**Kick-off memo: clean oven for curing polyimide on wafers**

Packaging fabs need a floor-standing clean oven that hard-bakes polyimide without oxidising it. Their general-purpose ovens leave oxygen and particles on the wafers. We plan 120 a year.

**Load.** At least 75 upright 200 mm wafers in 25-slot cassettes. A cassette is 203 mm along the wafer row and 234 mm across it; its wafers reach 212 mm above its base. Total load is 40 kg.

**Cure.** The resin fixes 350 °C for one hour. The load stays within ±8 °C, and a batch takes six hours at most, door shut to door open.

**Atmosphere.** Under 100 ppm oxygen within 30 minutes, and still inert if the power fails. Gas reaching the wafers is filtered to H13.

**Exhaust.** It carries NMP solvent to the fab's overhead extraction hood, at 50 °C or less.

**Size.** Within 1.2 m wide, 1.8 m deep and 2.1 m high over everything fixed to it, door shut. At most 500 kg dry, rolled into place by hand.

**Supplies.**
- 380 V three-phase with neutral and earth from a 32 A five-pole IEC 60309 connector, drawing at most 20 A
- Nitrogen at 4 to 6 bar and water at 3 bar, 20 °C, both G3/8
- An open, vented drain
- A KF25 port for the fab's temperature survey

**Safety.** EN 60204-1. Outer surfaces stay under 60 °C, and the door stays locked above 100 °C.

**Cost.** Works cost of €30,000 or less.

We have our own sheet-metal, machining, welding and coating shops. Regular suppliers cover castings, forgings, mouldings, pressings, extrusions, springs, rubber, glass, circuit boards and catalogue components.

# The design

**Flowing nitrogen or vacuum**

A vacuum removes oxygen quickly, but it would load a door opening of 610 x 630 mm with 0.61 x 0.63 x 101,000 = 39 kN. It also leaves no gas to carry heat or pass a filter. I choose nitrogen slightly above room pressure, so leaks run outward and the liner can be 1.2 mm sheet.

The chamber holds about 330 L. Going from 21% oxygen to 100 ppm takes ln(2100) = 7.7 changes with good mixing. At 150 L/min that is 17 minutes.

**Four cassettes, two high**

Seventy-five wafers fill three cassettes. In a row these need 609 mm, and with ducts, insulation and frame the cabinet passes 1 m. Two shelves with two cassettes each need 406 mm and hold 100 wafers, so the work space is 500 mm wide.

The width then adds up:
- 500 work space
- 110 for two side ducts
- 2 liner
- 200 insulation
- 80 frame tubes
- 2 skin

That is 894 mm, in a 900 mm cabinet.

Blower motor, condenser and heater terminals need a bay about 335 mm deep. Beside the chamber it would take the machine past 1.2 m, so it goes behind, where 1.8 m is allowed. Valves and most of the electrics go below. This puts the shelves at 864 and 1168 mm, and the chamber's heat rises away from them.

**One loop for heat and cleanliness**

The blower pushes gas into a plenum, through the filter and forward between the wafers. It returns through slots near the door into the side ducts, over the heaters and back through a cooling coil. The filter is the last thing before the load, so dirt from blower and heaters is caught. It is a bought 400 °C H13 cell, 457 x 610 x 150 mm.

The flow is 0.25 m³/s. At 350 °C that is 0.137 kg/s and carries about 147 W/K. Even if the whole estimated loss of 1.3 kW came out of the gas in one pass, it would cool by 9 °C. Natural convection could not promise that.

The wheel is 250 mm across with 30 blades, on the same axis as a 1.1 kW motor. An inverter matches its speed to the thinning gas. Fresh nitrogen enters through the shaft seal, so what leaks inward there is clean.

**Heating and cooling inside six hours**

Six 1250 W elements in two stars draw 7500 / (3 x 220) = 11.4 A a phase. Motor and controls bring the total to about 15 A.

About 80 kg of hot steel and 40 kg of aluminium load hold 76 kJ/K, or 25 MJ to 350 °C. The heaters could deliver that in roughly an hour; I plan 4 °C/min.

The heated length of each element is 1045 mm of 11.2 mm tube, so it runs at 3.4 W/cm². The sheaths may still reach 700 °C. Bright shields on both sides keep their glow off the duct walls and liner.

Cooling through the walls alone would take some nine hours. The finned coil has 2.1 m² and moves about 35 W/K, which should bring the load to 80 °C in about two hours. A 0.7 mm restrictor limits the water, and so the steam from a hot coil.

**A chamber that grows 5 mm**

The 894 mm liner grows 894 x 17.5e-6 x 330 = 5 mm. It is fixed at its front plate, where the door must seal, and its rear slides on a saddle. Motor and heaters ride on the rear wall and move with it; hoses and cables there have slack bends.

The hot gas circuit is mainly stainless 304, with glass fibre, ceramic and nickel alloy, and has no zinc or paint. Outside are 100 mm of mineral fibre, a welded frame of 40 mm tube, and 1 mm powder-coated sheet. Tube walls are 3 mm where the door hangs and shuts, and 1.5 or 2 mm elsewhere, which saves mass.

**Keeping the door seals cool**

Two hollow silicone seals are squeezed from 15 to 12 mm. Silicone cannot stand the chamber's 350 °C, so a water pipe is welded behind the front plate, between the two seal lines. A cam lever draws the door in and passes centre, and a separate electric lock holds the door until the chamber has cooled.

**Exhaust without a hot duct**

At full purge the hot gas brings about 1 kW. The condenser has 22 tubes, and 3 L/min of water takes that with a 5 °C rise. Solvent drains into a glass bottle.

The gas then lifts a 28 g poppet on a 36 mm seat, which holds 0.275 N / 1018 mm² = 270 Pa in the chamber. A second poppet of 74 g opens at about 720 Pa if the condenser blocks. A spring valve would need setting; a weight does not.

The hold valve is open without power, so a power cut leaves nitrogen flowing.

**What 120 a year allows**

Press tools and castings would have to be paid back over 120 machines a year, so the cost aim rules them out for casing, frame and chamber. Most sheet parts are laser-cut and folded, frame tubes are sawn and drilled, and most round parts are turned. The coil's fins are pressed, since each machine needs 172 of them, all alike. Liner roof and floor are the same piece turned over, and rear posts are drilled to serve either side.

Motor, inverter, heaters, filter, valves, instruments, switchgear and casters are catalogue items. Four casters rated 250 kg each can carry the dry machine on any three: two on a diagonal then bear nearly all, about 400 / 2 = 200 kg each.

**Order of assembly**

1. Weld and coat the frame; fit casters, floor and deck.
2. Weld and leak-test the chamber, and slide it in from the front.
3. Fit bulkhead and insulation, then blower, heaters and ducts. The filter goes in last, through the door opening.
4. Fit pipes, condenser and the pre-wired electrical plate.
5. Fit the panels, hang the door, set the seals and test.

**Check against the brief**

- **Wafers:** met, 100 against 75, in four cassettes in line with the flow. Eight do not fit properly: two deep need 468 mm on a 430 mm shelf.
- **Load:** met, 23 kg a shelf, 46 kg in all against 40. The two ribs under a shelf alone would sag about 1 mm. Each bears 113 N x 493 mm / (8 x 97 mm³) = 72 MPa, and 304 yields near 100 MPa at 350 °C.
- **350 °C for an hour, ±8 °C:** to be tested.
- **Six hours:** to be tested; estimate five.
- **Oxygen:** to be tested; 17 minutes calculated.
- **Inert in a power cut:** not yet shown, and only while the fab's nitrogen lasts. Cooling at 1 °C/min shrinks the gas by 330 / 623 = 0.5 L/min. The hold flow must exceed that plus the leaks, so its setting is to be worked out and tested.
- **H13:** the cell meets it. An estimated 1450 mm² of small duct leaks remain, so particles are to be tested. Any leak that bypasses the filter must be sealed.
- **Exhaust:** to be tested; estimate 30 °C with the water running. A water valve that shuts in a power cut would leave exhaust and door seals without cooling, and a long cut might take the exhaust past 50 °C. So the water valve is open without power, and the leak relay powers it shut when the drip pan is wet. Cooling lasts as long as the fab's water. With the oven switched off, 3 L/min still run, and so does a leak, until someone shuts the supply. The water inlet therefore still needs a leak stop that works without power.
- **Size:** met, about 1.00 x 1.63 x 1.89 m over latch key, conduit, stop button, gas valve lever and light tower, with the feet down, against 1.2 x 1.8 x 2.1 m.
- **Mass:** met on estimate. A sum over the pieces comes near 400 kg against 500, so it will be weighed. The push to roll it by hand is to be tested.
- **Current:** met, 15 A against 20.
- **Supply connections:** met, with a 32 A five-pole inlet and G3/8 for nitrogen and water.
- **KF25 port:** missed for a hot survey. The port opens beside the blower's casing, so survey leads run through a side duct to the work space. But the rear panel must come off to reach it, which leaves the blower's turning shaft and hot metal within reach. Before release an extension tube must bring the port out through that panel. The model doesn't have it: its joints, its way through the panel and its order of assembly have to be worked out, and its outer end tested against 60 °C.
- **Surfaces under 60 °C:** missed at the coil's drain port, which passes steam at 100 °C while the oven cools. It needs a guard before release, and the model doesn't have one: its size, its fixing and the room for the steam pipe have to be worked out. Elsewhere to be tested: 100 mm of wool suggests about 40 °C, and the door's rim is the doubtful place.
- **Door lock and EN 60204-1:** to be tested; the lock is set to release at 80 °C.
- **Safety with the door open:** missed. With the power off, the hold line blows nitrogen into the open chamber. It needs a valve that only the shut door presses open, and the model doesn't have one. Its place behind the front plate, its pipes and its push against the door have to be worked out before release.
- **Cost:** not costed; a priced parts list must be set against the €30,000 before release. Laser-cut and folded parts, shared pieces and catalogue components serve it.

Still open:
- Switching off does not stop the nitrogen. The lockable inlet valve must be shut before anyone works in the chamber, and someone will forget. Only the door-pressed valve named above would end this hazard.
- The coil's outlet must be piped in metal to the open drain, because it blows steam. Bare, that pipe would burn a hand, so 20 mm mineral wool lagging comes with the oven and is fitted from the port down to the drain before the first cure. Its outside should stay near 30 °C. It isn't drawn yet.
- The door's cable conduit bends at about half its usual radius. It needs a very flexible grade and a look at every service. If no grade is rated for that bend, the elbows must move apart.
- The overhung motor's first rocking frequency is estimated at 62 Hz against 47.5 Hz at top speed, and is to be tested.

design.py (build123d, millimetres) builds the pieces and their assembly, and ends with product, the parts list, where each made piece names the folder of its shop programs. Part 1 of 11:

FILE: design.py
"""Polyimide curing oven: 140 L, 350 C, nitrogen circulated through a HEPA filter from back to front."""

import math

from build123d import *


# Threads and fits
G18, G14, G38 = 9.728, 13.157, 16.662  # ISO 228 pipe threads
GL45, GL45_CORE, GL45_CREST = 45, 42.3, 1.1  # bottle thread, DIN 168, on the neck; its rounds are drawn straight
GL45_ROOT, GL45_BORE, GL45_TIP, GL45_ANGLE = 45.4, 42.7, 1.4, 60  # the same in the nut, with the width of its groove's floor
PITCH = {3: 0.5, 4: 0.7, 5: 0.8, 6: 1, 8: 1.25, 20: 1.5, GL45: 4, G18: 0.907, G14: 1.337, G38: 1.337}  # M20 is fine
RUN_OUT, DRILL_POINT = 3, 118  # pitches of core hole beyond a blind thread, and the angle of its point
DOWEL_FIT = 0.02  # a pressed pin's hole is reamed so much under
CLEAR, ROOMY = {3: 3.4, 4: 4.5, 5: 5.5, 6: 6.6, 8: 8.5, 12: 12.5, 16: 16.5, 24: 24.5}, {4: 5.5, 5: 6.5, 6: 8}  # holes for a thread; roomy across bends and on weldments
CLINCH_HOLE = 4  # for an M4 stud
BUTTON_HOLE = 22.3  # IEC 60947-5-1
RIVET_NUTS = {4: (6, 6.9, 8, 1.2, 5), 5: (7, 7.9, 9.4, 1.3, 5.5), 6: (9, 9.9, 12, 1.7, 6.5)}  # hole, sunk head, diameter and height of the fold, thread

# Cabinet. The origin is on the floor under the middle of the front; y runs rearward.
WIDTH, DEPTH, HEIGHT = 900, 1430, 1605
UNDERSIDE = 100
SKIN, LINER_T, STOUT = 1, 1.2, 1.5  # casing and ducts, the liner, and sheet that carries; bends have an inside radius of one thickness
SIDE_X = WIDTH / 2
FACE_Y = 93  # the face that the door seals on
BEVEL = 33  # along the tops of door and apron
KICK_LEDGE, APRON_TOP = 32, 630
RETURN = 24  # side panels' flanges round the frame
SHIM_T, PANEL_SHIM, PLATE_SHIM, PANEL_SLOT = 3, (15, 1290), (24, 30), 5  # shims of 0 to 6, picked at assembly, and slots take up the welded frame's scatter
INFILL = WIDTH - 2 * RETURN - 1  # roof, front plate and rear panels lie between them
VENT_Y, VENT_Z = (240, 1360), (443, 543)  # field of slanted slots
VENT_FIRST, VENT_PITCH, VENT_RUN, VENT_COUNT, VENT_WIDTH = 140, 55, 240, 20, 5
PULL_Y, PULL_Z, PULL_CUT = 800, 408, (76, 48)
HATCH_Y, HATCH_Z, HATCH_LAP = (200, 1400), (112, 698), 40  # right side
UTILITY_TOP = 300
REAR_SLOT, REAR_SLOT_PITCH, MOTOR_SLOTS, TOP_SLOTS, TOP_SLOTS_DROP = (60, 6), (70, 14), (2, 12), (9, 4), 80
TRAP_HATCH_X, TRAP_HATCH_Z, TRAP_HATCH_LAP, SIGHT_SLOT = (-265, -45), (330, 530), 24, (90, 8)  # in the rear panel
MAINS_HOLES, MAINS_CUT, SWITCH_HOLES, SWITCH_CUT = 60, 55, 48, 12
GROMMET_D, GROMMET_X, GROMMET_DROP = 14, 380, 33  # in the bulkhead
APRON_BRACKET, APRON_SCREW_OUT, CLINCH_NUT_HOLE = (40, 38, 14), 25, 8.7  # width, reach and tail
JACKET_NOTCH = (60, 18)  # in the deck
FAN_X, FAN_Z, FAN_CUT, FAN_DEPTH = 290, 460, 124, 75
FAN_BORE, FAN_MOTOR, FAN_HUB_AT, FAN_BLADES, FAN_GUARD = 120, 46, 55, 5, (105, 90, 75, 60)
MAIN_SWITCH_Y, MAIN_SWITCH_Z = 1280, 900
MAINS_X, MAINS_HOOD, VENT_X, NETWORK_X = 300, 55, 215, 140  # mains inlet, the analyser's vent and the link to the fab's host

# Casters: x, y, and the way that the wheel trails
CASTERS = [(-402, 48, -42), (402, 48, 183), (-402, 1270, 20), (402, 1270, 160)]
CASTER_PLATE, CASTER_HOLES, CASTER_TRAIL, CASTER_WHEEL, CASTER_TREAD = 90, 70, 49, 50, 28
CASTER_T, FOOT_UP, FOOT_TRAVEL = 5, 10, 20
PAD_T = 8

# Frame of square tube
TUBE, LIGHT_WALL, WALL, HEAVY_WALL = 40, 1.5, 2, 3  # 2 in the base and under the chamber, 3 where the door hangs and shuts
BRACKET_T = 3
POST_X = SIDE_X - SKIN - TUBE / 2
SPAN = 2 * POST_X - TUBE
PLATE_T = 3  # front plate and rear wall of the chamber
FRAME_Y = FACE_Y + PLATE_T
FRONT_Y, REAR_Y, TOE_Y = FRAME_Y + TUBE / 2, DEPTH - SKIN - TUBE / 2, SKIN + TUBE / 2
BASE_Z, TOP_Z = UNDERSIDE + PAD_T + TUBE / 2, HEIGHT - SKIN - TUBE / 2
FLOOR_Z = BASE_Z + TUBE / 2
KICK_TOP = FLOOR_Z + SKIN
POST_LENGTH = TOP_Z - BASE_Z - TUBE
DECK_T, SILL_Z = SKIN, 572
BEARER_Y, FIRST_BEARER_Y, ROOF_BEARER_Y = (560, 975), 160, 760
BULKHEAD_Y, TRAP_RAIL_Y = 1094, 1248
RAIL_HOLES = (-360, -180, 0, 180, 360)  # M5 along each cross rail
POST_HOLES = (220, 470, 720, 970, 1220, 1470)
SIDE_HOLES = (POST_HOLES[0], *POST_HOLES[2:4], POST_HOLES[5])
TOP_HOLES, HATCH_HOLES = (200, 580, 960, 1340), (250, 800, 1350)
INNER_ROW, OUTER_ROW = POST_X - 10, POST_X + 10

# Door
DOOR_Z, DOOR_T, PAN_Y, PAN_T = 640, 89, 81, 2
STILE, STILE_DEPTH, STILE_Z = 30, 50, (645, 1595)
PLUG_DEPTH, PLUG_GAP = 56, 10
PAN_HOLES_X, PAN_HOLES_Z = (-300, 0, 300), (-360, -120, 120, 360)
SEAL_W, SEAL_H, SEAL_WALL, SEAL_R = 14, 15, 1.5, 5  # hollow profile at its free height; the door squeezes it to 12
RIB, RIB_GAP = 6, 0.6
RIB_OFFSETS, SEAL_CORNER = (8, 28, 48), 20  # outward from the chamber's mouth
DOOR_SWING = 110
HINGE_Y, HINGE_Z = 91, (780, 1467)
HINGE_H, HINGE_LEAF, HINGE_T, HINGE_KNUCKLE, HINGE_CHAMFER = 104, 44, 16, 50, 2.5
HINGE_PIN, HINGE_PIN_LENGTH, HINGE_BUSH, HINGE_GAP = 8, 90, 10, HINGE_KNUCKLE + 2.2
HINGE_RELIEF = HINGE_T / 2 / math.tan(math.radians(180 - DOOR_SWING) / 2)  # the leaves' outer faces meet here when the door is fully open
HINGE_HOLES = (33, 76)  # from the pin, and apart
CONDUIT_D, ELBOW_OUT, ELBOW_DROPS, ELBOW_HOLES = 21, 23, (68, 42), (33.5, 44)
CONDUIT_BORE, CONDUIT_SEAT = 15, 18  # through the elbows; how deep the conduit sits in them
ELBOW_DOOR, ELBOW_BASE = (54, 686), (FRONT_Y, 512)
ELBOW_THREAD, CONDUIT_NUT_D, CONDUIT_NUT_LENGTH, CONDUIT_NUT_HEAD = 16, 26, 38, (32, 8)  # the nut lines the way through the post

# Latch
LATCH_Y, LATCH_Z, LATCH_PLATE = 60, 1140, 8
LEVER_OUT, LEVER_T, LEVER_W, LEVER_LENGTH = 18, 10, 24, 180
ROLLER_D, JOURNAL, SHOULDER, SPIGOT = 20, 14, 18, 10  # the studs stand on spigots and are welded round their shoulders
STOP_D, STOP_TOP = 14, 25  # bears 200 N on the grip
CAM = ((0, 0), (20, 0.5), (48, 5))  # degrees of the lever and what the door is let out; it passes centre at 6
GRIP_TOP, GRIP_OUT, GRIP_ROUND, GRIP_HOLES = 93, 57, 4, (120, 165)
LOCK_DROP = 35
LATCH_W, KEEPER_W, SUNK_HEAD = 56, 36, 13.44  # plates, and the countersink for ISO 10642 M6
KEEPER_SLOT, KEEPER_WASHER = 6, 2  # the keeper shifts 3 each way to set the seals' squeeze
TONGUE_AT, TONGUE_T = -4.1, 2.5
STOP_PIN, LOCK_PEG, LATCH_HOLES, KEEPER_HOLES = (-(LEVER_W + STOP_D) / 2, 19), (-9, -52), (26, -66), (28, -28)
LEVER_EYE, CAM_RIM, CAM_SECTOR, CAM_FREE = 32, 25, (-28, 44), (10, 50)  # the cam reaches past the roller; start and sweep of its way out
SWITCH_X, TONGUE_DROP, TONGUE_HOLES, TONGUE_SLOT = 200, 18, 28, (12, 24)  # tongue of the door lock
TONGUE_FOOT, TONGUE_EYE, TONGUE_WASHER = (44, 16, 4), 7, 1.6  # the tongue shifts 1.5 each way under its washers
LOCK_PAD, LOCK_PAD_X, LOCK_HOLES_X, LOCK_HOLES_Y = 6, (14, 174), (39, 149), 24  # the lock hangs under this pad

# Control pod
POD_X, POD_W, POD_D, POD_Z, POD_BEVEL = -303, 264, 50, (1146, 1570), 25
RECESS_W, RECESS_Z, RECESS_FOLD, SCREEN_TILT = 228, (1261, 1459), 1433, 7
SCREEN_FRAME, SCREEN_CUT, SCREEN_VIEW = (214, 158), (197, 141), (178, 104)
POD_VENT, POD_VENT_BACK, POD_VENT_Z, POD_VENT_PITCH, POD_VENTS = (5, 18), 33, 1436, 10.7, 10
POD_BAR, POD_BAR_T, POD_HOLES, POD_FIXINGS = 12, 15, 200, 150  # the pod slips over two bars on the door, and is screwed to them from above and below
BACK_BOX, BACK_BOX_FOOT, BOX_T, BOX_BUSH, DOOR_CABLES_X = (228, 390, 36), 17, 0.8, 20, -401  # shuts the door behind the pod, and holds the slack of its cables
STOP_Z, GUARD_D, GUARD_H = 1194, 70, 38

# On the door: the status sign with its turning disc, and the warning labels
SIGN_X, SIGN_Z, SIGN_SIZE, SIGN_T = 29, 1290, (234, 264), 2
SIGN_PIVOT, SIGN_PIN, SIGN_DISC, SIGN_WINDOW, SIGN_STATES = (-58, 24), 5, 110, (14, 47), 5
SIGN_TAPE, SIGN_TAPE_PITCH = (19, 250, 1), 200  # foam lets the acrylic grow on the steel
LABEL_X, LABEL_Z, LABEL_SIZE, LABEL_PITCH, LABEL_COUNT = 397, 1397, (95, 47), 48, 4
LABEL_T = 0.3

# Instruments in the apron
WINDOW_W, WINDOW_H, WINDOW_Z = 326, 207, 462
WELD_STUD, WELD_STUD_THREAD = 15, 7.5  # they carry the blue plate
WINDOW_DEPTH = SKIN + WELD_STUD
BLUE_T, BLUE_STUDS = 2, (356, 170)
GAUGE_X, GAUGE_Z, GAUGE_BEZEL, GAUGE_BODY, GAUGE_DEPTH = -76, 468, 122, 114, 41
DIAL_D, DIAL_EDGE, DIAL_SWEEP, POINTER_PIVOT, POINTER_LENGTH = 102, -14, 80, -32, 60
METER_X, METER_Z, METER_W, METER_H, METER_PORTS, METER_DEPTH = (40, 104), 463, 25, 126, 100, 23
GAUGE_STIRRUP, GAUGE_HOLES, METER_STIRRUP, METER_HOLES, BLUE_LAP = (126, 24), 60, (38, 60), 40, 10  # span and width; screws apart; the plate's margin

# On the roof
TOWER_X, TOWER_Y, TOWER_D, TOWER_KNUCKLE, TOWER_HOLES = 392, 124, 52, 52, 46
HEAD_BUSH = 41  # lines the way of the tower's cable through head rail and roof
TOWER_SEGMENT = 40
TOWER_BODY = (37, 97)  # above the knuckle
EXHAUST_Y, EXHAUST_D, EXHAUST_TOP = 515, 42.4, 1708
STUB_HOLE, STUB_COLLAR = 50, 70

# Exhaust: a water-cooled condenser in the rear bay, with the poppets above it and the bottle under it
TAKE_OFF_X, TAKE_OFF_Z, BELLOWS, INLET_LENGTH = -155, 850, 80, 52  # low in the rear wall, behind the filter; the bellows takes the liner's growth
COOLER_Y, SHELL_D, SHELL_LENGTH, COLLAR_H = 1340, 129, 260, 70
COOLER_PITCH, COOLER_FIELD, WATER_STUB_IN, WELD_FIT = 17, 98, 22, 0.1  # its tubes; a tube's hole is so much larger
RISER_D, RISER_LAP, SEAT_X = 38, 20, 30  # the cooled gas rises here to the exhaust poppet; the relief poppet stands opposite
SEAT_D, SEAT_H, SEAT_SPIGOT, SEAT_THROAT, SEAT_WEB = 46, 57, 42, 36, (36, 51)
SEAT_GUIDE, SEAT_PORT, SEAT_PORTS, SEAT_HOLES = 5.5, 9, 6, 24  # a loose guide, which a film of tar does not jam
POPPET_D, POPPET_STEM, POPPET_KNOB, POPPET_LIFT, POPPET_T = 44, (5, 32), 8, 9, (1.5, 5.5)  # the last: exhaust and relief
HEAD_D, HEAD_BORE, HEAD_GROOVE, HEAD_BOLTS = 156, 110, (117, 124), 143
POT_H, POT_FLOOR, POT_DRAIN, POT_BOSS, POT_SOCKET = 28, (9, 17), 20, (58, 16), 19
GUTTER, GUTTER_FLOOR, DIP_GAP = (45, 73), 21, 2  # the head's drain dips into this ring of liquid, which seals it to 1900 Pa
DRAIN_SOCKET, DRAIN_BORE, DRAIN_GROOVE, DRAIN_LEAD = (20, 14), 10.2, (13.2, 2.7), 1.5  # under the head: outside and length, bore, O-ring groove, lead-in
DIP_LEAD, DIP_LEAD_ANGLE = 2, 15  # on the dip tube, for the O-ring, ISO 3601-2
POCKET, POCKET_GAP, POCKET_BOLTS, POCKET_THREAD = (180, 160, 139), 2, 108, 11  # shuts the bottle off from the rear bay
GASKET_FREE, BOTTLE_GASKET = 2.5, 2  # the bottle squeezes its ring by a fifth
BOTTLE_D, BOTTLE_H, BOTTLE_NECK, LEVEL_DROP, LEVEL_BODY, LEVEL_BRACKET = 70, 120, 18, 50, (20, 30, 8), (24, 14)
BOTTLE_THREAD_AT = 4.75  # its first turn above the collar; the gasket presses the lower flanks together
MOUNT_W, MOUNT_HOLES = 160, 130
EXHAUST_BEND, EXHAUST_RISE_Y, EXHAUST_KNEE_Z, EXHAUST_TURN_Y, EXHAUST_JOINT_Y = 64, 1150, 1250, 1295, 1130
SLEEVE_COUPLING, SADDLE_CLIP, SADDLE_HOLES = (56, 46), 25, 66
GROOVE_DEPTH, PORT_FLAT = 1.95, 2  # for O-ring cord of 2.5; the flat round a side port

# Chamber
LINER_W, LINER_H, CHAMBER_Z, WALL_Y = 610, 630, 1120, 990
CASED_W, CASED_H = LINER_W + 2 * LINER_T, LINER_H + 2 * LINER_T
PLUG_W, PLUG_H = LINER_W - 2 * PLUG_GAP, LINER_H - 2 * PLUG_GAP
LINER_RIB, LINER_RIB_LENGTH, LINER_RIB_Y = 20, 600, (200, 540, 800)  # angles outside the liner
WALL_RIB_T, WALL_RIB_H, WALL_RIB_LENGTHS, WALL_RIB_HEAD, SNIPE = 2, (75, 30), (212, 332), 61, 6  # they carry the blower's flange; the snipes clear the tube's welds
CROSS_RIB_H, CROSS_RIB_LENGTH, CROSS_RIB_CROWN = (70, 20), 628, 160  # they take the level ribs' tips to the liner's roof and floor
EAR_W, EAR_UP, SHACKLE_HOLE, SHACKLES_APART = 44, 22, 14, 540  # the welded chamber is slung by an ear behind and two holes in front
WOOL, WOOL_Y, WOOL_GAP = 100, FRAME_Y + TUBE + 1, 1.5
DECK_Z = CHAMBER_Z - CASED_H / 2 - WOOL - DECK_T
DECK_RAIL_Z = DECK_Z - TUBE / 2
WORK_W, DUCT_Y, INSERT_GAP = 500, 150, 2  # duct walls and filter seat stand on the liner's floor, and the studs only hold them upright
RETURN_SLOT, RETURN_SLOT_Y, RETURN_SLOTS = (100, 24), 90, 7  # in each duct wall; the airflow switch reads the 43 Pa across them
HEAT_SHIELD_T, HEAT_SHIELD_Y, HEAT_SHIELD = 0.8, (300, 826), (290, 10, 12)  # between heaters and duct wall: height, stand-off, feet
LINER_SHIELD_T, LINER_SHIELD = 0.5, (322, 44, 12)  # the same between heaters and liner
LAP_STRIP, DUCT_STOP_W, DUCT_STOP_T = (3, 10), 8, 2  # welded in the liner; duct walls and plenum lap them, so that no gas passes round their edges
CASING_LAP, TAPE_FREE, TAPE_T, INLET_H = (3, 9), 3, 2, 604  # flanges of scroll and throat, each way from the wall; the tape under them; the inlet plate
LANCE_D, LANCE_OUT = 16, 8  # brings the work space's pressure to the rear wall
SADDLE_FLANGE, SADDLE_SLOT, SADDLE_PITCH, SADDLE_SLOTS = 30, (90, 40), 120, 4
DUCT_X = 278  # middle of the side ducts
DUCT_STUDS_Y, DUCT_STUDS_Z = (200, 540), 295
SHELF_PITCH, SHELF_LEVELS, SHELF_FIRST, SHELVES_AT = 76, 6, 844, (0, 4)
SHELF_W, SHELF_D, SHELF_H, SHELF_Y = 493, 430, 20, 375
SHELF_SLOT, SHELF_SLOT_PITCH, SHELF_SLOTS, SHELF_LEDGE = (80, 12), (32, 98), (14, 4), 14
SHELF_RIB = 16  # two angles under each shelf carry its 23 kg when hot
GUARD_SLOT, GUARD_SLOT_PITCH, GUARD_SLOTS = (94, 11), (104, 28), (4, 20)
FILTER_W, FILTER_H, FILTER_D, FILTER_RIM, FILTER_Y = 457, 610, 150, 20, 610
FILTER_RODS, FILTER_ROD_LENGTH, RUNNER, RUNNERS_APART = (470, 440), 170, (20, 6, 140), 300
GUARD_W, GUARD_EAR = 466, (22, 28)  # the guard passes between the shelf rails, and its ears between two levels
SEAT_Y, PLENUM_Y, COIL_Y, INLET_Y = 763, 826, 866, 906
THROAT_W, THROAT_H, THROAT_Z = 400, 88, 1366  # from the scroll into the plenum
STAYS = [(x, z) for x in (-185, 185) for z in (879, 1279)]  # carry scroll, coil and plenum
STUD_D, STUD_THREAD = 12, 12  # standoffs in the chamber
STUD_FOOT, STUD_FLATS, STUD_FLATS_AT = (32, 2), 10, INLET_Y - PLENUM_Y - 24
COIL_Z, COIL_PASSES, COIL_HALF, COIL_JOINT, BRAZE_GAP = 850, 12, 216, 176, 0.15
FIN_T, FIN_DEPTH, FIN_HEIGHT, FIN_PITCH, FINS = 0.3, 28, 239, 3.8, 86  # two blocks, 2.1 m2 in all, for about 35 W/K
FLANGE_Y, FLANGE_T = 1098, 10  # all necks end outside the bulkhead
PORT_Y = FLANGE_Y + FLANGE_T
SLEEVE_D, SLEEVE_HEAD, SLEEVE_THREAD, PORT_RING = 20, 22, 15, 1  # the last is the sealing ring under each fitting
PROBE_X, TAP_X, GUARD_TAP = 60, (-120, -40), (-60, 1250)  # control probe, taps at the blower's outlet and inlet, over-pressure switch
HEATER_Z, HEATER_PITCH, HEATER_LEGS, HEATER_D, HEATER_LENGTH = 1070, 92, 44, 11.2, 800
HEATER_COLD = 290  # unheated from the plate to the shields; the other 1045 of each tube run at 3.4 W/cm2
LIMIT_D, LIMIT_LENGTH, LIMIT_THREAD = 3, 400, (8, 1)  # the limiter's probe lies between the middle legs of each bank
NECK, HEATER_PLATE = (44, 284), (84, 330)
HEATER_BOLTS, BANK_PITCH, BANK_ROWS, GASKET_W, CONE_WASHER = (64, 310), 56, 6, 5, 1.5  # 14 screws at 5.5 kN press the mica with 22 MPa
HEATER_GLAND, HEATER_BEAD, HEATER_PIN = 18, 28, 42  # where each ends, from the inside of the plate
LUG_T, M4_NUT, LINK_W, LINK_OUT = 1.5, 3.2, 10, 20  # terminals and star link
GLAND_RING, TERMINAL_WASHER = 1.5, 1  # seals each leg in its plate; keeps each hot terminal tight
TERMINAL_COVER, COVER_FOOT, COVER_BUSH, BUSH_AT = (100, 350, 72), 20, 22, 26
COVER_SLOT, COVER_SLOT_PITCH, COVER_SLOTS, COVER_VENTS_APART = (40, 3), 10, 5, 260
REST_Y, REST = 400, (30, 30, 20)  # under each heater's free end
BAFFLE, BAFFLE_STUD = (40, 278), 60  # shuts each heater neck against the hot gas
BANK_T, LID_T, GUARD_T, WHEEL_T = 5, 4, 2, 2  # heater plate, exhaust lid, filter guard, blower wheel
KF_Z, KF_Y, KF_LUG, KF_LENGTH, KF_TUBE = 1385, 1140, 33, 20, 28  # KF25 mapping port
KF_GAP = 3.9  # the centring ring between two flanges, ISO 2861

# Blower; stations count rearward from the inner face of the rear wall
BLOWER_Z = 1060
WHEEL_D, WHEEL_EYE, BLADES, BLADE_LENGTH, WHEEL_BACK = 250, 204, 30, 66, -8
BLADE_T, BLADE_R, BLADE_ARC = 1, 14, (20, 115)
BELL_D, BELL_RIM, BELL_R, BELL_LENGTH, BELL_T = WHEEL_EYE - 8, 232, 7, 11, 1  # inlet ring: throat, flange, radius between them
SCROLL = (((0, -12), 152, 60, 120), ((24, -12), 176, 180, 90), ((24, 12), 200, 270, 90))  # centre, radius, start, sweep
HOOD_HALF, HOOD_Z = 224, (250, 360)
SHAFT_D, HUB_BORE, HUB_LENGTH, SOCKET_DEPTH = 30, 16, 33, 36
HUB_END, KEY_AT = WHEEL_BACK - HUB_LENGTH, WHEEL_BACK - HUB_LENGTH / 2
KEY_W, KEY_LENGTH, KEY_SEAT, KEY_ROOF = 5, 20, 3, 2.3  # DIN 6885
HUB_D, HUB_FLANGE, HUB_FLANGE_T, WHEEL_WASHER, BLADE_CIRCLE = 30, 50, 4, (25, 4), 218
SLINGER_D, SLINGER_T, SLINGER_HUB, SLINGER_LENGTH = 116, 3, 46, 12  # the cooling disc
SET_SCREW, SET_SCREW_BACK, WHEEL_THREAD = 8, 7.5, 14
CLAMP_D, CLAMP_W, CLAMP_AT, CLAMP_GAP, CLAMP_SCREW, SOCKET_SLIT = 54, 15, 173, 1.5, (7, 21), 6.2  # a split collar shuts the shaft's slit socket on the motor's stub
SHAFT_TUBE, BLOWER_FLANGE, PILLAR_CIRCLE = 76.1, 210, 180
SEAL_AT, SEAL_LENGTH, SEAL_BOLTS = PORT_Y - WALL_Y, 30, 88
COVER_D, COVER_BORE, COVER_GROOVE, GAS_HOLES = 100, 64, (69, 76), 58
GAS_PORT, GAS_PORTS = 5.5, 6  # in the blower's flange
DISC_D, DISC_T, DISC_SPIGOT, SPRING_SEAT = 50, 2, 39.8, 1  # the PTFE discs of the shaft seal, and the steel ring on each
DISC_BORE, SPRING_SEAT_BORE = SHAFT_D + 0.3, DISC_SPIGOT - 0.1  # as turned: the pressed ring closes the disc's bore, and warmth closes it further
SPRING_D, SPRING_WIRE, SPRING_COILS, SPRING_FREE, SPRING_FITTED = 45, 2.5, 3, 32, SEAL_LENGTH - 4 - 2 * (DISC_T + SPRING_SEAT)
SLINGER_AT, MOTOR_AT = 163, 191
PILLAR_FLATS, PILLAR_LENGTH, PILLAR_THREAD = 17, MOTOR_AT - FLANGE_T - SEAL_AT, 16
MOTOR_D, MOTOR_LENGTH, MOTOR_COWL, MOTOR_BOX = 156, 237, 62.4, (95, 102)  # its terminal box: up and back
MOTOR_FLANGE, MOTOR_BOLTS, MOTOR_SPIGOT, MOTOR_SHAFT, MOTOR_END, MOTOR_KEY = 120, 100, 80, 19, 40, 6  # IEC 80 B14

# Gas and water: tube 10 x 1 in compression fittings
PIPE, PIPE_BEND, LINE_Z = 10, 20, 200
PORT_STOP, PORT_NUT = 20, 18  # from a fitting's middle to the tube's end, and the nut beyond it
FIRST_Y, TEE_Y, VALVE_Y, SHORT_LINK = 1290, 1170, 1050, 50
HOSE_D, HOSE_NUT, TAP_UP = 6, (12, 12), 36  # PTFE tube 6 x 1 in compression nuts: flats and length; a tap's elbow stands so far out
CLIP_UP, CLIP_OUT, CLIP_T = PIPE / 2, 15, 1.5  # a tube's axis over the seat of its clip, the screw beside it, the band
BEARER_Z = DECK_RAIL_Z - TUBE / 2
WATER_X, COOL_X, JACKET_RETURN_X, JACKET_Z, JACKET_END = -120, -200, -150, BEARER_Z - CLIP_UP, 210
STAND_Y, STAND = (450, 800), (124, 60, 18)  # under the flowmeters' pipes: length, top, feet
COIL_NUT_AT = 57
TRAY_X, TRAY_Z, TRAY_T = (-320, 140), LINE_Z - 15, 2
TRAY_LIP, TRAY_STEPS, VALVE_HOLES = 12, (20, 60), 44  # past its screws, and from them to its two steps
DRAIN_SLOT, DRAIN_SLOT_PITCH, DRAIN_SLOTS = (80, 10), (80, 100), (3, 3)
FEED_X, COIL_END = -345, 1210  # the coil's feed rises here, and its joints lie well behind the terminal cover
COUPLING, ORIFICE = 40, 2  # check valve and restrictor between their tubes' ends; the jacket takes 3 L/min
COIL_ORIFICE, BLOW_ORIFICE = 0.7, 2.5  # 0.35 L/min of water into the coil, and 130 L/min of nitrogen to blow it dry
GAS_FILTER_D, STRAINER_D, STRAINER_LEG = 25, 18, 36  # behind the two inlets
DRIP_X, DRIP_Y, DRIP_H, DRAIN_X = (-395, 150), (1005, 1425), 20, -160  # under every water joint, and the slots over it
BRIDGE_Y, BRIDGE = 1225, (416, 24, 90, 20)  # carries the valves' leads: span, width, height, feet
AIRFLOW_Z, AIRFLOW_BODY, AIRFLOW_HOLES, AIRFLOW_PORTS, HOSE_STOP = 755, (60, 60, 36), 74, 30, 9
CARBON_Y, CARBON_Z, CARBON_D, CARBON_LENGTH = 1205, 715, 36, 130  # keeps solvent from the oxygen cell
CARTRIDGE_BRACKET, BRACKET_LEG, GAS_SWITCH_Y, GAS_SWITCH_Z = 60, 40, 1330, 700
STEM_FLATS, STEM_LENGTH, STEM_TAIL, STEM_THREAD, STEM_BORE = 19, 72, 24, 12, 7  # brings the seal's inlet out past the blower's flange, where a spanner has room
GAS_HOSE_D, GAS_HOSE_BEND, GAS_HOSE_END = 13, 110, (24, 16, 16)  # it follows the liner's growth of 5; tube end, then length and diameter of the ferrule
STEAM_Y = 1310  # the coil's own drain falls here
COCK_FLATS, COCK_LENGTH, COCK_THREAD, COCK_BALL, COCK_AT, COCK_BORE = 22, 46, 11, 15, 20, 8  # lock-out valve on the nitrogen inlet
COCK_NECK, COCK_LEVER, COCK_HASP = 20, (70, 16, 2), (24, 7)  # the padlock's holes meet when it is shut

# Electrical plate; u runs rearward and v upward from its middle
BOARD_X, BOARD_Y, BOARD_LENGTH, BOARD_T = 162, 740, 820, 2
BOARD_FLANGE, BOARD_NOTCH = 32, 60
RAIL_V, TRUNK_V, TRUNK_U = (100, -100), (200, 0, -200), (-395, 180, 380)
RAIL_U, RAIL_LENGTH = (TRUNK_U[0] + TRUNK_U[1]) / 2, 548
SHORT, LONG, UPRIGHT = (RAIL_LENGTH, 40, 22), (800, 40, 32), (410, 25, 15)  # trunking: length, width, slots
TRUNK_H, TRUNK_PITCH, RISER_X = 60, 25, 187
SINK_U, SINK_V, SINK_W, SINK_LENGTH, SINK_H, RELAY_PITCH = 280, 90, 120, 200, 50, 62
SINK_BASE, SINK_WALL, SINK_FOOT, SINK_FIN, SINK_FIN_PITCH, SINK_FINS = 8, 3, 18, 2.5, 12, 8
SINK_HOLES, RELAY_HOLES, ANALYSER_HOLES = (136, 160), 47.6, (156, 70)
SHIELD_UP, SHIELD_T, SHIELD_HOLES = 40, 3, (100, 184)  # touch cover over the relays
ANALYSER_V, ANALYSER_BODY, ANALYSER_TAILS = -120, (140, 100, 110), (40, 90)  # tails: apart, and out from the plate
INVERTER_X, INVERTER_Z, INVERTER_BODY, INVERTER_HOLES = 95, 840, (72, 143, 140), 160  # on the bulkhead
# Units on the rails: width, height, depth, height of the front, depth of the shoulders, terminals a side, rail, places
RAIL_UNITS = {
    "Main breaker": (71.2, 85, 68, 45, 44, 4, 0, [-339]),
    "Control breaker": (35.6, 85, 68, 45, 44, 2, 0, [-285]),
    "Power supply": (40, 125, 113, 110, 100, 3, 0, [-232]),
    "Motor breaker": (45, 90, 76, 45, 50, 3, 0, [-178]),
    "Motor contactor": (45, 58, 73, 34.8, 51.1, 6, 0, [-131]),
    "Heater fuses": (52.5, 81, 58, 45, 44, 3, 0, [-80]),
    "Heater contactor": (45, 85, 97, 51, 67.9, 5, 0, [-28]),
    "Temperature limiter": (45, 90, 105, 60, 80, 6, 0, [27]),
    "Distribution block": (52, 46, 30, 33.4, 24, 9, 0, [82, 135]),
    "Controller": (110, 100, 70, 70, 55, 19, 1, [-320]),
    "Analogue module": (45, 100, 70, 70, 55, 9, 1, [-242]),
    "Safety relay": (45, 100, 115, 80, 95, 8, 1, [-196]),
    "Valve relay": (22.5, 90, 70, 45, 55, 3, 1, [-161]),
    "Current monitor": (45, 90, 91, 60, 70, 5, 1, [27]),
    "Rail terminal": (6.2, 92, 70, 40, 58, 4, 1, [63 + 6.3 * k for k in range(12)]),
    "Earth terminal": (6.2, 92, 70, 40, 58, 4, 1, [138.6 + 6.3 * k for k in range(3)]),
    "End stop": (9.5, 46, 30, 33.4, 24, 0, 1, [55, 159.5]),
}

# Interface board; places of the terminals' first pins
CARD_U, CARD_SIZE, CARD_T, CARD_UP = -70, (140, 80), 1.6, 15
CARD_HOLES = [(u, v) for u in (-65, 0, 65) for v in (-35, 35)]
CARD_EDGE, CARD_PITCH, CARD_SUPPLY, CARD_INPUTS, CHANNELS = 33.5, 5.08, -46, 35, (-50, -22, 22, 50)

# Wiring
TIE_BRIDGE, TIE_BRIDGE_T, TIE_SLOT, TIE_WEB = (28, 6, 5, 12), 0.8, (3, 6), 6  # welded on: length, width, height, span; or two slots in a sheet
MAINS_D, MOTOR_CABLE_D, PROBE_CABLE_D = 12.6, 7.5, 3.5  # what glands and grommets grip
M12_NOSE, M12_BORE, RJ45_MOUTH, RJ45_DEPTH = (12, 10), 8.5, (11.9, 6.9), 14  # sockets to IEC 61076-2-101 and IEC 60603-7
HEADER_PITCH, HEADER_H, HEADER_DEPTH, SMALL_PITCH, HEADER_PIN = 5.08, 9, 8, 3.81, (0.8, 0.8, 4.5)  # sockets for pluggable terminal blocks
LUG_GAP, BANK_EARTH = 0.6, (0, HEATER_PITCH / 2)  # a ring terminal between an earth stud's nuts; the stud on each heater plate
PROBE_HOLE, BUSH_GAP, WIRING_ROOM = 9, 8, 45  # for the grommet in each terminal cover; the slit in its bush; behind the glands of inlet and motor
SWITCH_PITCH, SWITCH_CLAMPS = 11, (38, 20)  # the main switch's terminals, and how far behind the panel
INVERTER_EARS, INVERTER_EAR, INVERTER_CLAMPS, INVERTER_PITCH = 48, (24, 62, 2), 100, 5.5  # its two cables are clamped on these
POD_PASSAGE, SHAFT_FOOT = (140, 90), (110, 150)  # in the door skin, down to the emergency stop; the room in the wool where the loom turns up
ANALYSER_PLUGS, ANALYSER_PLUG_UP, TOWER_ROOM = (-45, -15), 30, (22, 22)

# The load
WAFER_D, WAFER_T, SLOT_PITCH, SLOTS, WAFER_UP = 200, 0.725, 6.35, 25, 112

UP, DOWN, FRONT, BACK, LEFT, RIGHT = (0, 0, 1), (0, 0, -1), (0, -1, 0), (0, 1, 0), (-1, 0, 0), (1, 0, 0)
SIDES = (-1, 1)
ON, UNDER = (Align.CENTER, Align.CENTER, Align.MIN), (Align.CENTER, Align.CENTER, Align.MAX)
CUT = Mode.SUBTRACT


# ---------------------------------------------------------------- places


def at(x, y, z, way=UP):
    """A place whose z looks that way; on an upright face its y is up."""
    return Location(Plane((x, y, z), x_dir=(1, 0, 0) if way[2] else (-way[1], way[0], 0), z_dir=way))


def mouth(y):
    """On the chamber's axis, looking to the door."""
    return at(0, y, CHAMBER_Z, FRONT)


def polar(radius, degrees):
    return radius * math.cos(math.radians(degrees)), radius * math.sin(math.radians(degrees))


def corners(across, high):
    return [(a * across / 2, b * high / 2) for a in SIDES for b in SIDES]


def bolt_circle(home, circle, z, start=45):
    return [home * Pos(*polar(circle / 2, start + 90 * k), z) for k in range(4)]


def middle(ends):
    return (ends[0] + ends[1]) / 2


def extent(ends):
    return ends[1] - ends[0]


def under(places, depth):
    return [place * Pos(0, 0, -depth) for place in places]


def fixings(size):
    """Along a rail or trunking."""
    return [Pos(k * (size[0] / 2 - 15), 0) for k in (-1, 0, 1)]


def terminals(name):
    """Across a unit on the rail and out from its foot. Rail and earth terminals have four tiers."""
    wide, _, _, _, shoulder, count = RAIL_UNITS[name][:6]
    return [(0, 18 + 12 * k) if name.endswith("terminal") else ((k + 0.5) * wide / count - wide / 2, 0.55 * shoulder + 5.5) for k in range(count)]


BASE_RAIL_Y, DECK_RAIL_Y, TOP_RAIL_Y = (4, DEPTH - 4), (FRAME_Y + TUBE, REAR_Y - TUBE / 2), (FRAME_Y + TUBE, DEPTH - 4)
BULKHEAD_RAIL_Y = BULKHEAD_Y - TUBE / 2
BASE_RAILS = [Pos(s * POST_X, middle(BASE_RAIL_Y), BASE_Z) for s in SIDES]
DECK_RAILS = [Pos(s * POST_X, middle(DECK_RAIL_Y), DECK_RAIL_Z) for s in SIDES]
TOP_RAILS = [Pos(s * POST_X, middle(TOP_RAIL_Y), TOP_Z) for s in SIDES]
CROSS_RAILS = [*[at(0, y, BASE_Z) for y in (*BEARER_Y, CASTERS[2][1])], at(0, FRONT_Y, SILL_Z, FRONT), at(0, REAR_Y, UTILITY_TOP + 10, BACK)]
ROOF_BEARER, TRAP_RAIL = at(0, ROOF_BEARER_Y, TOP_Z), at(0, TRAP_RAIL_Y, DECK_RAIL_Z)
DECK_BEARERS = [at(0, y, DECK_RAIL_Z) for y in (FIRST_BEARER_Y, *BEARER_Y)]
EDGE_RAILS = [at(0, REAR_Y, BASE_Z), at(0, BULKHEAD_RAIL_Y, DECK_RAIL_Z), at(0, BULKHEAD_RAIL_Y, TOP_Z), at(0, REAR_Y, TOP_Z)]
TOE_RAIL, HEAD_RAIL = at(0, TOE_Y, BASE_Z), at(0, FRONT_Y, TOP_Z)
HINGE_POST, LATCH_POST = [at(s * POST_X, FRONT_Y, FLOOR_Z) for s in SIDES]
REAR_POSTS = [at(s * POST_X, REAR_Y, FLOOR_Z) for s in SIDES]
CASTER_TOPS = [at(x, y, UNDERSIDE) for x, y, _ in CASTERS]
CASTER_FEET = [Pos(x, y, 0) * Rot(0, 0, turn) for x, y, turn in CASTERS]
CASTER_AXLES = [foot * at(CASTER_TRAIL, 0, CASTER_WHEEL / 2, FRONT) for foot in CASTER_FEET]
CASTER_BOLTS = [top * at(x, y, -CASTER_T, DOWN) for top in CASTER_TOPS for x, y in corners(CASTER_HOLES, CASTER_HOLES)]

SIDE_Y, SIDE_Z = (FRAME_Y - SKIN, DEPTH + SHIM_T), (UNDERSIDE, HEIGHT)
LEFT_PANEL, RIGHT_PANEL = [at(s * SIDE_X, middle(SIDE_Y), middle(SIDE_Z), (s, 0, 0)) for s in SIDES]
HATCH = at(SIDE_X, middle(HATCH_Y), middle(HATCH_Z), RIGHT)
ROOF, FLOOR, DECK = at(0, FACE_Y, HEIGHT - SKIN), at(0, KICK_LEDGE + 1, FLOOR_Z), at(0, FRAME_Y + 0.5, DECK_Z)
REAR_PANEL, UTILITY_PANEL = at(0, DEPTH, UTILITY_TOP + 0.5, FRONT), at(0, DEPTH, UNDERSIDE, FRONT)
BULKHEAD = at(0, BULKHEAD_Y + SKIN, DECK_RAIL_Z - TUBE / 2, FRONT)
KICK_STRIP, APRON, DOOR = at(0, 0, UNDERSIDE, FRONT), at(0, 0, KICK_TOP, FRONT), at(0, 0, DOOR_Z, FRONT)
PULLS = [at(-SIDE_X, PULL_Y, PULL_Z, LEFT), at(SIDE_X + SKIN, PULL_Y, PULL_Z, RIGHT)]
MAIN_SWITCH, CABINET_FAN, MAINS_INLET = at(SIDE_X, MAIN_SWITCH_Y, MAIN_SWITCH_Z, RIGHT), at(FAN_X, DEPTH, FAN_Z, BACK), at(MAINS_X, DEPTH, LINE_Z, BACK)
MAINS_GLAND, VENT = MAINS_INLET * at(0, 0, -MAINS_HOOD, DOWN), at(VENT_X, DEPTH, LINE_Z, BACK)
NETWORK = at(NETWORK_X, DEPTH, LINE_Z, BACK)
MAINS_SCREWS = [MAINS_INLET * Pos(u, v, 5) for u, v in corners(MAINS_HOLES, MAINS_HOLES)]
SWITCH_SCREWS = [MAIN_SWITCH * Pos(u, v, 5) for u, v in corners(SWITCH_HOLES, SWITCH_HOLES)]
GROMMET = at(GROMMET_X, BULKHEAD_Y + SKIN, TOP_Z - GROMMET_DROP, BACK)
TRAP_HATCH = at(middle(TRAP_HATCH_X), DEPTH, middle(TRAP_HATCH_Z), BACK)
TRAP_HATCH_SCREWS = [TRAP_HATCH * Pos(s * (extent(TRAP_HATCH_X) - TRAP_HATCH_LAP) / 2, 0, SKIN) for s in SIDES]
TRAP_HATCH_NUTS = [screw * at(0, 0, -2 * SKIN, DOWN) for screw in TRAP_HATCH_SCREWS]

ENDS, THIRDS, QUARTERS = RAIL_HOLES[::4], RAIL_HOLES[::2], RAIL_HOLES[1::2]
SIDE_FRONT_SCREWS, SIDE_REAR_SCREWS = [[at(s * OUTER_ROW, y, z, way) for s in SIDES for z in SIDE_HOLES] for y, way in zip(SIDE_Y, (FRONT, BACK))]
SIDE_TOP_SCREWS = [at(s * OUTER_ROW, y, HEIGHT) for s in SIDES for y in TOP_HOLES]
SIDE_SCREWS = SIDE_FRONT_SCREWS + SIDE_REAR_SCREWS + SIDE_TOP_SCREWS
PANEL_SHIMS = [at(s * OUTER_ROW, DEPTH - SKIN, middle(SIDE_HOLES[::3]), BACK) for s in SIDES]
ROOF_SCREWS = [*[at(s * INNER_ROW, y, HEIGHT) for s in SIDES for y in TOP_HOLES], *[at(x, y, HEIGHT) for x in QUARTERS for y in (FRONT_Y, ROOF_BEARER_Y, REAR_Y)]]

REAR_SCREWS = [*[at(s * INNER_ROW, DEPTH, z, BACK) for s in SIDES for z in POST_HOLES[1:]], *[at(x, DEPTH, z, BACK) for x in QUARTERS for z in (UTILITY_TOP + 10, TOP_Z)]]
UTILITY_SCREWS = [*[at(s * INNER_ROW, DEPTH, POST_HOLES[0], BACK) for s in SIDES], *[at(x, DEPTH, BASE_Z, BACK) for x in THIRDS]]
HATCH_SCREWS = [at(SIDE_X + SKIN, y, z, RIGHT) for y in HATCH_HOLES for z in (BASE_Z, DECK_RAIL_Z)]
FLOOR_SCREWS = [at(x, y, FLOOR_Z + SKIN) for x, ys in zip(ENDS, (BEARER_Y, (CASTERS[2][1], REAR_Y))) for y in ys]
DECK_SCREWS = [at(x, y, DECK_Z + DECK_T) for x in ENDS for y in (FIRST_BEARER_Y, BEARER_Y[1])]
BULKHEAD_SCREWS = [at(x, BULKHEAD_Y + SKIN, z, BACK) for x in THIRDS for z in (DECK_RAIL_Z, TOP_Z)]
CHAMBER_SCREWS = [*[at(s * INNER_ROW, FACE_Y, z, FRONT) for s in SIDES for z in POST_HOLES[2:]],
                  *[at(x, FACE_Y, TOP_Z, FRONT) for x in THIRDS], *[at(x, FACE_Y, SILL_Z, FRONT) for x in QUARTERS]]
APRON_BRACKETS = [at(x, FACE_Y, SILL_Z) for x in ENDS]
BRACKET_SCREWS = [at(x, FACE_Y - BRACKET_T, SILL_Z, FRONT) for x in ENDS]
APRON_SCREWS = [at(x, FACE_Y - APRON_SCREW_OUT, APRON_TOP) for x in ENDS]
APRON_NUTS = [at(x, TOE_Y, KICK_TOP + SKIN) for x in QUARTERS]
TOE_SCREWS = [at(x, TOE_Y, FLOOR_Z - LIGHT_WALL, DOWN) for x in QUARTERS]

BLUE_PLATE = at(0, WINDOW_DEPTH, WINDOW_Z, FRONT)
REVEALS = [at(0, SKIN, WINDOW_Z, BACK) * Rot(0, 0, turn) for turn in (0, 180)]
BLUE_PLATE_STUDS = [at(x, SKIN, WINDOW_Z + z, BACK) for x, z in corners(*BLUE_STUDS)]
BLUE_PLATE_SCREWS = under(BLUE_PLATE_STUDS, -WELD_STUD - BLUE_T)
GAUGE = at(GAUGE_X, WINDOW_DEPTH, GAUGE_Z, FRONT)
METERS = [at(x, WINDOW_DEPTH, METER_Z, FRONT) for x in METER_X]
GAUGE_SCREWS = [GAUGE * at(s * GAUGE_HOLES / 2, 0, -GAUGE_DEPTH - SKIN, DOWN) for s in SIDES]
METER_SCREWS = [meter * at(0, s * METER_HOLES / 2, -METER_DEPTH - SKIN, DOWN) for meter in METERS for s in SIDES]

STILE_X, STILE_Y = SIDE_X - SKIN - STILE / 2, PAN_Y - PAN_T - STILE_DEPTH / 2
HINGE_STILE, LATCH_STILE = [at(s * STILE_X, STILE_Y, STILE_Z[0]) for s in SIDES]
DOOR_RAIL_Z = (DOOR_Z + SKIN + STILE / 2, HEIGHT - SKIN - STILE / 2)
DOOR_RAILS = [at(0, PAN_Y - PAN_T - STILE / 2, z) for z in DOOR_RAIL_Z]
PAN_SCREWS = [*[at(s * STILE_X, PAN_Y, CHAMBER_Z + z, BACK) for s in SIDES for z in PAN_HOLES_Z], *[at(x, PAN_Y, z, BACK) for x in PAN_HOLES_X for z in DOOR_RAIL_Z]]
HINGES = [at(-SIDE_X - HINGE_T / 2, HINGE_Y, z) for z in HINGE_Z]
HINGE_BUSHES = [hinge * at(0, 0, s * HINGE_KNUCKLE / 2, (0, 0, s)) for hinge in HINGES for s in SIDES]
DOOR_LEAF_SCREWS, FRAME_LEAF_SCREWS = [[hinge * at(-1, side * HINGE_HOLES[0], s * HINGE_HOLES[1] / 2, LEFT) for hinge in HINGES for s in SIDES] for side in SIDES]
ELBOWS = [at(-SIDE_X, *ELBOW_DOOR, LEFT), at(-SIDE_X, *ELBOW_BASE, LEFT)]
ELBOW_SCREWS = [ELBOWS[0] * Pos(u, v, 5) for u, v in corners(*ELBOW_HOLES)]
LATCH, KEEPER = at(SIDE_X, LATCH_Y, LATCH_Z, RIGHT), at(SIDE_X, FRONT_Y, LATCH_Z, RIGHT)
LEVER = LATCH * Pos(0, 0, LEVER_OUT)
LOCK = LEVER * Pos(0, -LOCK_DROP, 0)
STUD_TOP = LEVER_OUT + LEVER_T + 0.3
LATCH_SCREWS = [LATCH * Pos(0, v, LATCH_PLATE) for v in LATCH_HOLES]
KEEPER_SCREWS = [KEEPER * Pos(0, v, LATCH_PLATE + KEEPER_WASHER) for v in KEEPER_HOLES]
GRIP_SCREWS = [LEVER * at(0, -v, 0, DOWN) for v in GRIP_HOLES]
DOOR_LOCK = at(SWITCH_X, FRONT_Y + 1, DECK_Z - LOCK_PAD)
DOOR_LOCK_SCREWS = [DOOR_LOCK * at(x, s * LOCK_HOLES_Y / 2, -43, DOWN) for x in LOCK_HOLES_X for s in SIDES]
TONGUE = at(SWITCH_X, PAN_Y, DOOR_LOCK.position.Z - TONGUE_DROP, BACK)
TONGUE_SCREWS = [TONGUE * Pos(s * TONGUE_HOLES / 2, 0, TONGUE_FOOT[2] + TONGUE_WASHER) for s in SIDES]
SIGN_TAPES = [at(SIGN_X + s * SIGN_TAPE_PITCH / 2, 0, SIGN_Z, FRONT) for s in SIDES]
SIGN = at(SIGN_X, -SIGN_TAPE[2], SIGN_Z, FRONT)
SIGN_AXLE = SIGN * Pos(*SIGN_PIVOT, SIGN_T)
LABELS = [at(LABEL_X, 0, LABEL_Z + k * LABEL_PITCH, FRONT) for k in range(LABEL_COUNT)]

POD = at(POD_X, -POD_D, POD_Z[0], FRONT)
RECESS = at(POD_X, -POD_D, RECESS_Z[0], FRONT)
SCREEN = RECESS * Rot(-SCREEN_TILT, 0, 0) * Pos(0, SCREEN_FRAME[1] / 2 + 3, 0)
PANEL_CLIPS = [SCREEN * Pos(u, v, -STOUT) * Rot(0, 0, 180 * (u < 0)) for u, v in corners(SCREEN_CUT[0] + 9, 90)]
PANEL_SOCKETS = [SCREEN * at(u, (1 - SCREEN_CUT[1]) / 2, -24, FRONT) for u in (-35, -65)]  # 24 V, RS-485
STOP_GUARD = at(POD_X, -POD_D, STOP_Z, FRONT)
STOP = STOP_GUARD * Pos(0, 0, 2)
POD_BAR_Z = (POD_Z[0] + SKIN + POD_BAR / 2, POD_Z[1] - SKIN - POD_BAR / 2)
POD_BARS = [at(POD_X, 0, z, FRONT) for z in POD_BAR_Z]
BAR_SCREWS = [at(POD_X + s * POD_HOLES / 2, SKIN + BOX_T, z, BACK) for z in POD_BAR_Z for s in SIDES]
POD_SCREWS = [at(POD_X + s * POD_FIXINGS / 2, -POD_BAR_T / 2, z, way) for z, way in zip(POD_Z, (DOWN, UP)) for s in SIDES]
POD_BOX = at(POD_X, SKIN + BACK_BOX[2], middle(POD_Z), BACK)
POD_BUSH = at(DOOR_CABLES_X, SKIN + BACK_BOX[2] / 2, middle(POD_Z) - BACK_BOX[1] / 2, DOWN)

TOWER = at(TOWER_X, TOWER_Y, HEIGHT)
TOWER_HEAD, TOWER_SOCKET = TOWER * Pos(0, 0, TOWER_KNUCKLE), TOWER * at(0, 0, TOWER_ROOM[1], DOWN)
TOWER_SCREWS = [TOWER * Pos(s * TOWER_HOLES / 2, 0, 6) for s in SIDES]

LINER_TOP, LINER_BOTTOM = CHAMBER_Z + CASED_H / 2, CHAMBER_Z - CASED_H / 2
ROOF_RIBS, RIGHT_RIBS, FLOOR_RIBS, LEFT_RIBS = [[Pos(0, y, CHAMBER_Z) * Rot(0, 90 * k, 0) * Pos(0, 0, across / 2) for y in LINER_RIB_Y] for k, across in enumerate(2 * [CASED_H, CASED_W])]
SIDE_WOOLS = [at(0, WOOL_Y, CHAMBER_Z - WOOL_GAP / 2) * Rot(0, turn, 0) * Pos(CASED_W / 2, 0) for turn in (180, 0)]
FLOOR_WOOL, ROOF_WOOL = at(0, WOOL_Y, LINER_BOTTOM - WOOL), at(0, WOOL_Y, LINER_TOP)
COIL_TOP = COIL_Z + (COIL_PASSES - 1) * 2 * PIPE_BEND
COIL_PORTS = [at(-DUCT_X, PORT_Y, z, BACK) for z in (COIL_TOP, COIL_Z)]
FIN_LENGTH, COIL_MIDDLE = (FINS - 1) * FIN_PITCH + FIN_T, middle((COIL_Z, COIL_TOP))
FIN_HOLES = [(0, (2 * k + 1 - COIL_PASSES // 2) * PIPE_BEND) for k in range(COIL_PASSES // 2)]
FIN_BLOCKS = [at(-FIN_LENGTH / 2, COIL_Y, COIL_MIDDLE + s * len(FIN_HOLES) * PIPE_BEND, RIGHT) for s in SIDES]
COIL_CHEEKS = [at(s * (FIN_LENGTH + SKIN) / 2, COIL_Y, COIL_MIDDLE, RIGHT) for s in SIDES]
COIL_JOINTS = [Pos(-COIL_JOINT, COIL_Y, COIL_TOP - 2 * k * PIPE_BEND) for k in range(COIL_PASSES)]  # the open ends of the hairpins
PROBE_PORT = at(PROBE_X, PORT_Y, THROAT_Z, BACK)
TAP_PORTS = [at(x, PORT_Y, z, BACK) for x, z in zip((*TAP_X, -DUCT_X), (THROAT_Z, COIL_Z, KF_Z))]  # the blower's outlet and inlet, the work space
TAP_ELBOWS = [port * Pos(0, 0, PORT_RING) * Rot(0, 0, turn) for port, turn in zip(TAP_PORTS, (180, 180, 90))]
SAMPLE_PORT, GUARD_PORT = at(DUCT_X, PORT_Y, COIL_Z, BACK), at(GUARD_TAP[0], PORT_Y, GUARD_TAP[1], BACK)
PORTS = [*COIL_PORTS, PROBE_PORT, *TAP_PORTS, SAMPLE_PORT, GUARD_PORT]
LANCE = at(-DUCT_X, WALL_Y, KF_Z, FRONT)
KF_PORTS = [at(DUCT_X, KF_Y, KF_Z, FRONT), at(TAKE_OFF_X, KF_Y, TAKE_OFF_Z, FRONT)]  # mapping port, exhaust take-off
KF_PORT = KF_PORTS[0]
KF_RINGS = [at(DUCT_X, KF_Y + KF_GAP / 2, KF_Z, BACK), *[at(TAKE_OFF_X, KF_Y + KF_GAP / 2 + y, TAKE_OFF_Z, BACK) * Rot(0, 0, 90) for y in (0, BELLOWS + KF_GAP)]]
KF_HALVES = [centre * Rot(0, 0, turn) for centre in KF_RINGS for turn in (0, 180)]
KF_SCREWS = [half * at(KF_LUG, 9, 0, BACK) for half in KF_HALVES]
BANKS = [at(s * DUCT_X, PORT_Y, HEATER_Z, BACK) * Rot(0, 0, 90 + 90 * s) for s in SIDES]
HEATERS = [bank * Pos(0, k * HEATER_PITCH, 1) for bank in BANKS for k in (-1, 0, 1)]
HEATER_NUTS = [heater * Pos(0, s * HEATER_LEGS / 2, BANK_T) for heater in HEATERS for s in SIDES]
LIMIT_PROBES = under(HEATERS[1::3], -BANK_T)
GLAND_RINGS, HEATER_BEADS, HEATER_PINS = [under(HEATER_NUTS, BANK_T - z) for z in (-GLAND_RING, HEATER_GLAND, HEATER_PIN)]
TERMINAL_NUTS = [nut * Pos(0, 0, HEATER_BEAD + M4_NUT + LUG_T + TERMINAL_WASHER - BANK_T) for nut in HEATER_NUTS]
BEAD_NUTS = under(TERMINAL_NUTS, TERMINAL_WASHER + LUG_T + M4_NUT)  # each lug lies between two nuts, so that the ceramic bears no load
STAR_LINKS = [heater * Pos(0, -HEATER_LEGS / 2, HEATER_BEAD + M4_NUT) for heater in HEATERS[1::3]]
LUGS = [heater * Pos(0, HEATER_LEGS / 2, HEATER_BEAD + M4_NUT) * Rot(0, 0, 180) for heater in HEATERS]
BAFFLE_STUDS = [bank * at(0, s * HEATER_PITCH / 2, 1, DOWN) for bank in BANKS for s in SIDES]
BAFFLES, BAFFLE_SCREWS = under(HEATERS[1::3], BAFFLE_STUD), under(BAFFLE_STUDS, -BAFFLE_STUD - SKIN)
COVERS = [bank * Pos(0, 0, BULKHEAD_Y + SKIN + TERMINAL_COVER[2] - PORT_Y) for bank in BANKS]
COVER_STUDS = [cover * Pos(0, s * (TERMINAL_COVER[1] + COVER_FOOT) / 2, -TERMINAL_COVER[2]) for cover in COVERS for s in SIDES]
COVER_BUSHES = [bank * at(-TERMINAL_COVER[0] / 2, 0, BUSH_AT, LEFT) for bank in BANKS]
HEAT_SHIELDS = [Pos(0, middle(HEAT_SHIELD_Y), HEATER_Z) * Rot(0, 0, turn) * Pos(WORK_W / 2 + SKIN, 0, 0) for turn in (180, 0)]
RESTS = [Pos(0, REST_Y - middle(HEAT_SHIELD_Y), k * HEATER_PITCH - (HEATER_LEGS + HEATER_D) / 2 - 0.4) * shield * Pos(HEAT_SHIELD[1], 0, 0) for shield in HEAT_SHIELDS for k in (-1, 0, 1)]
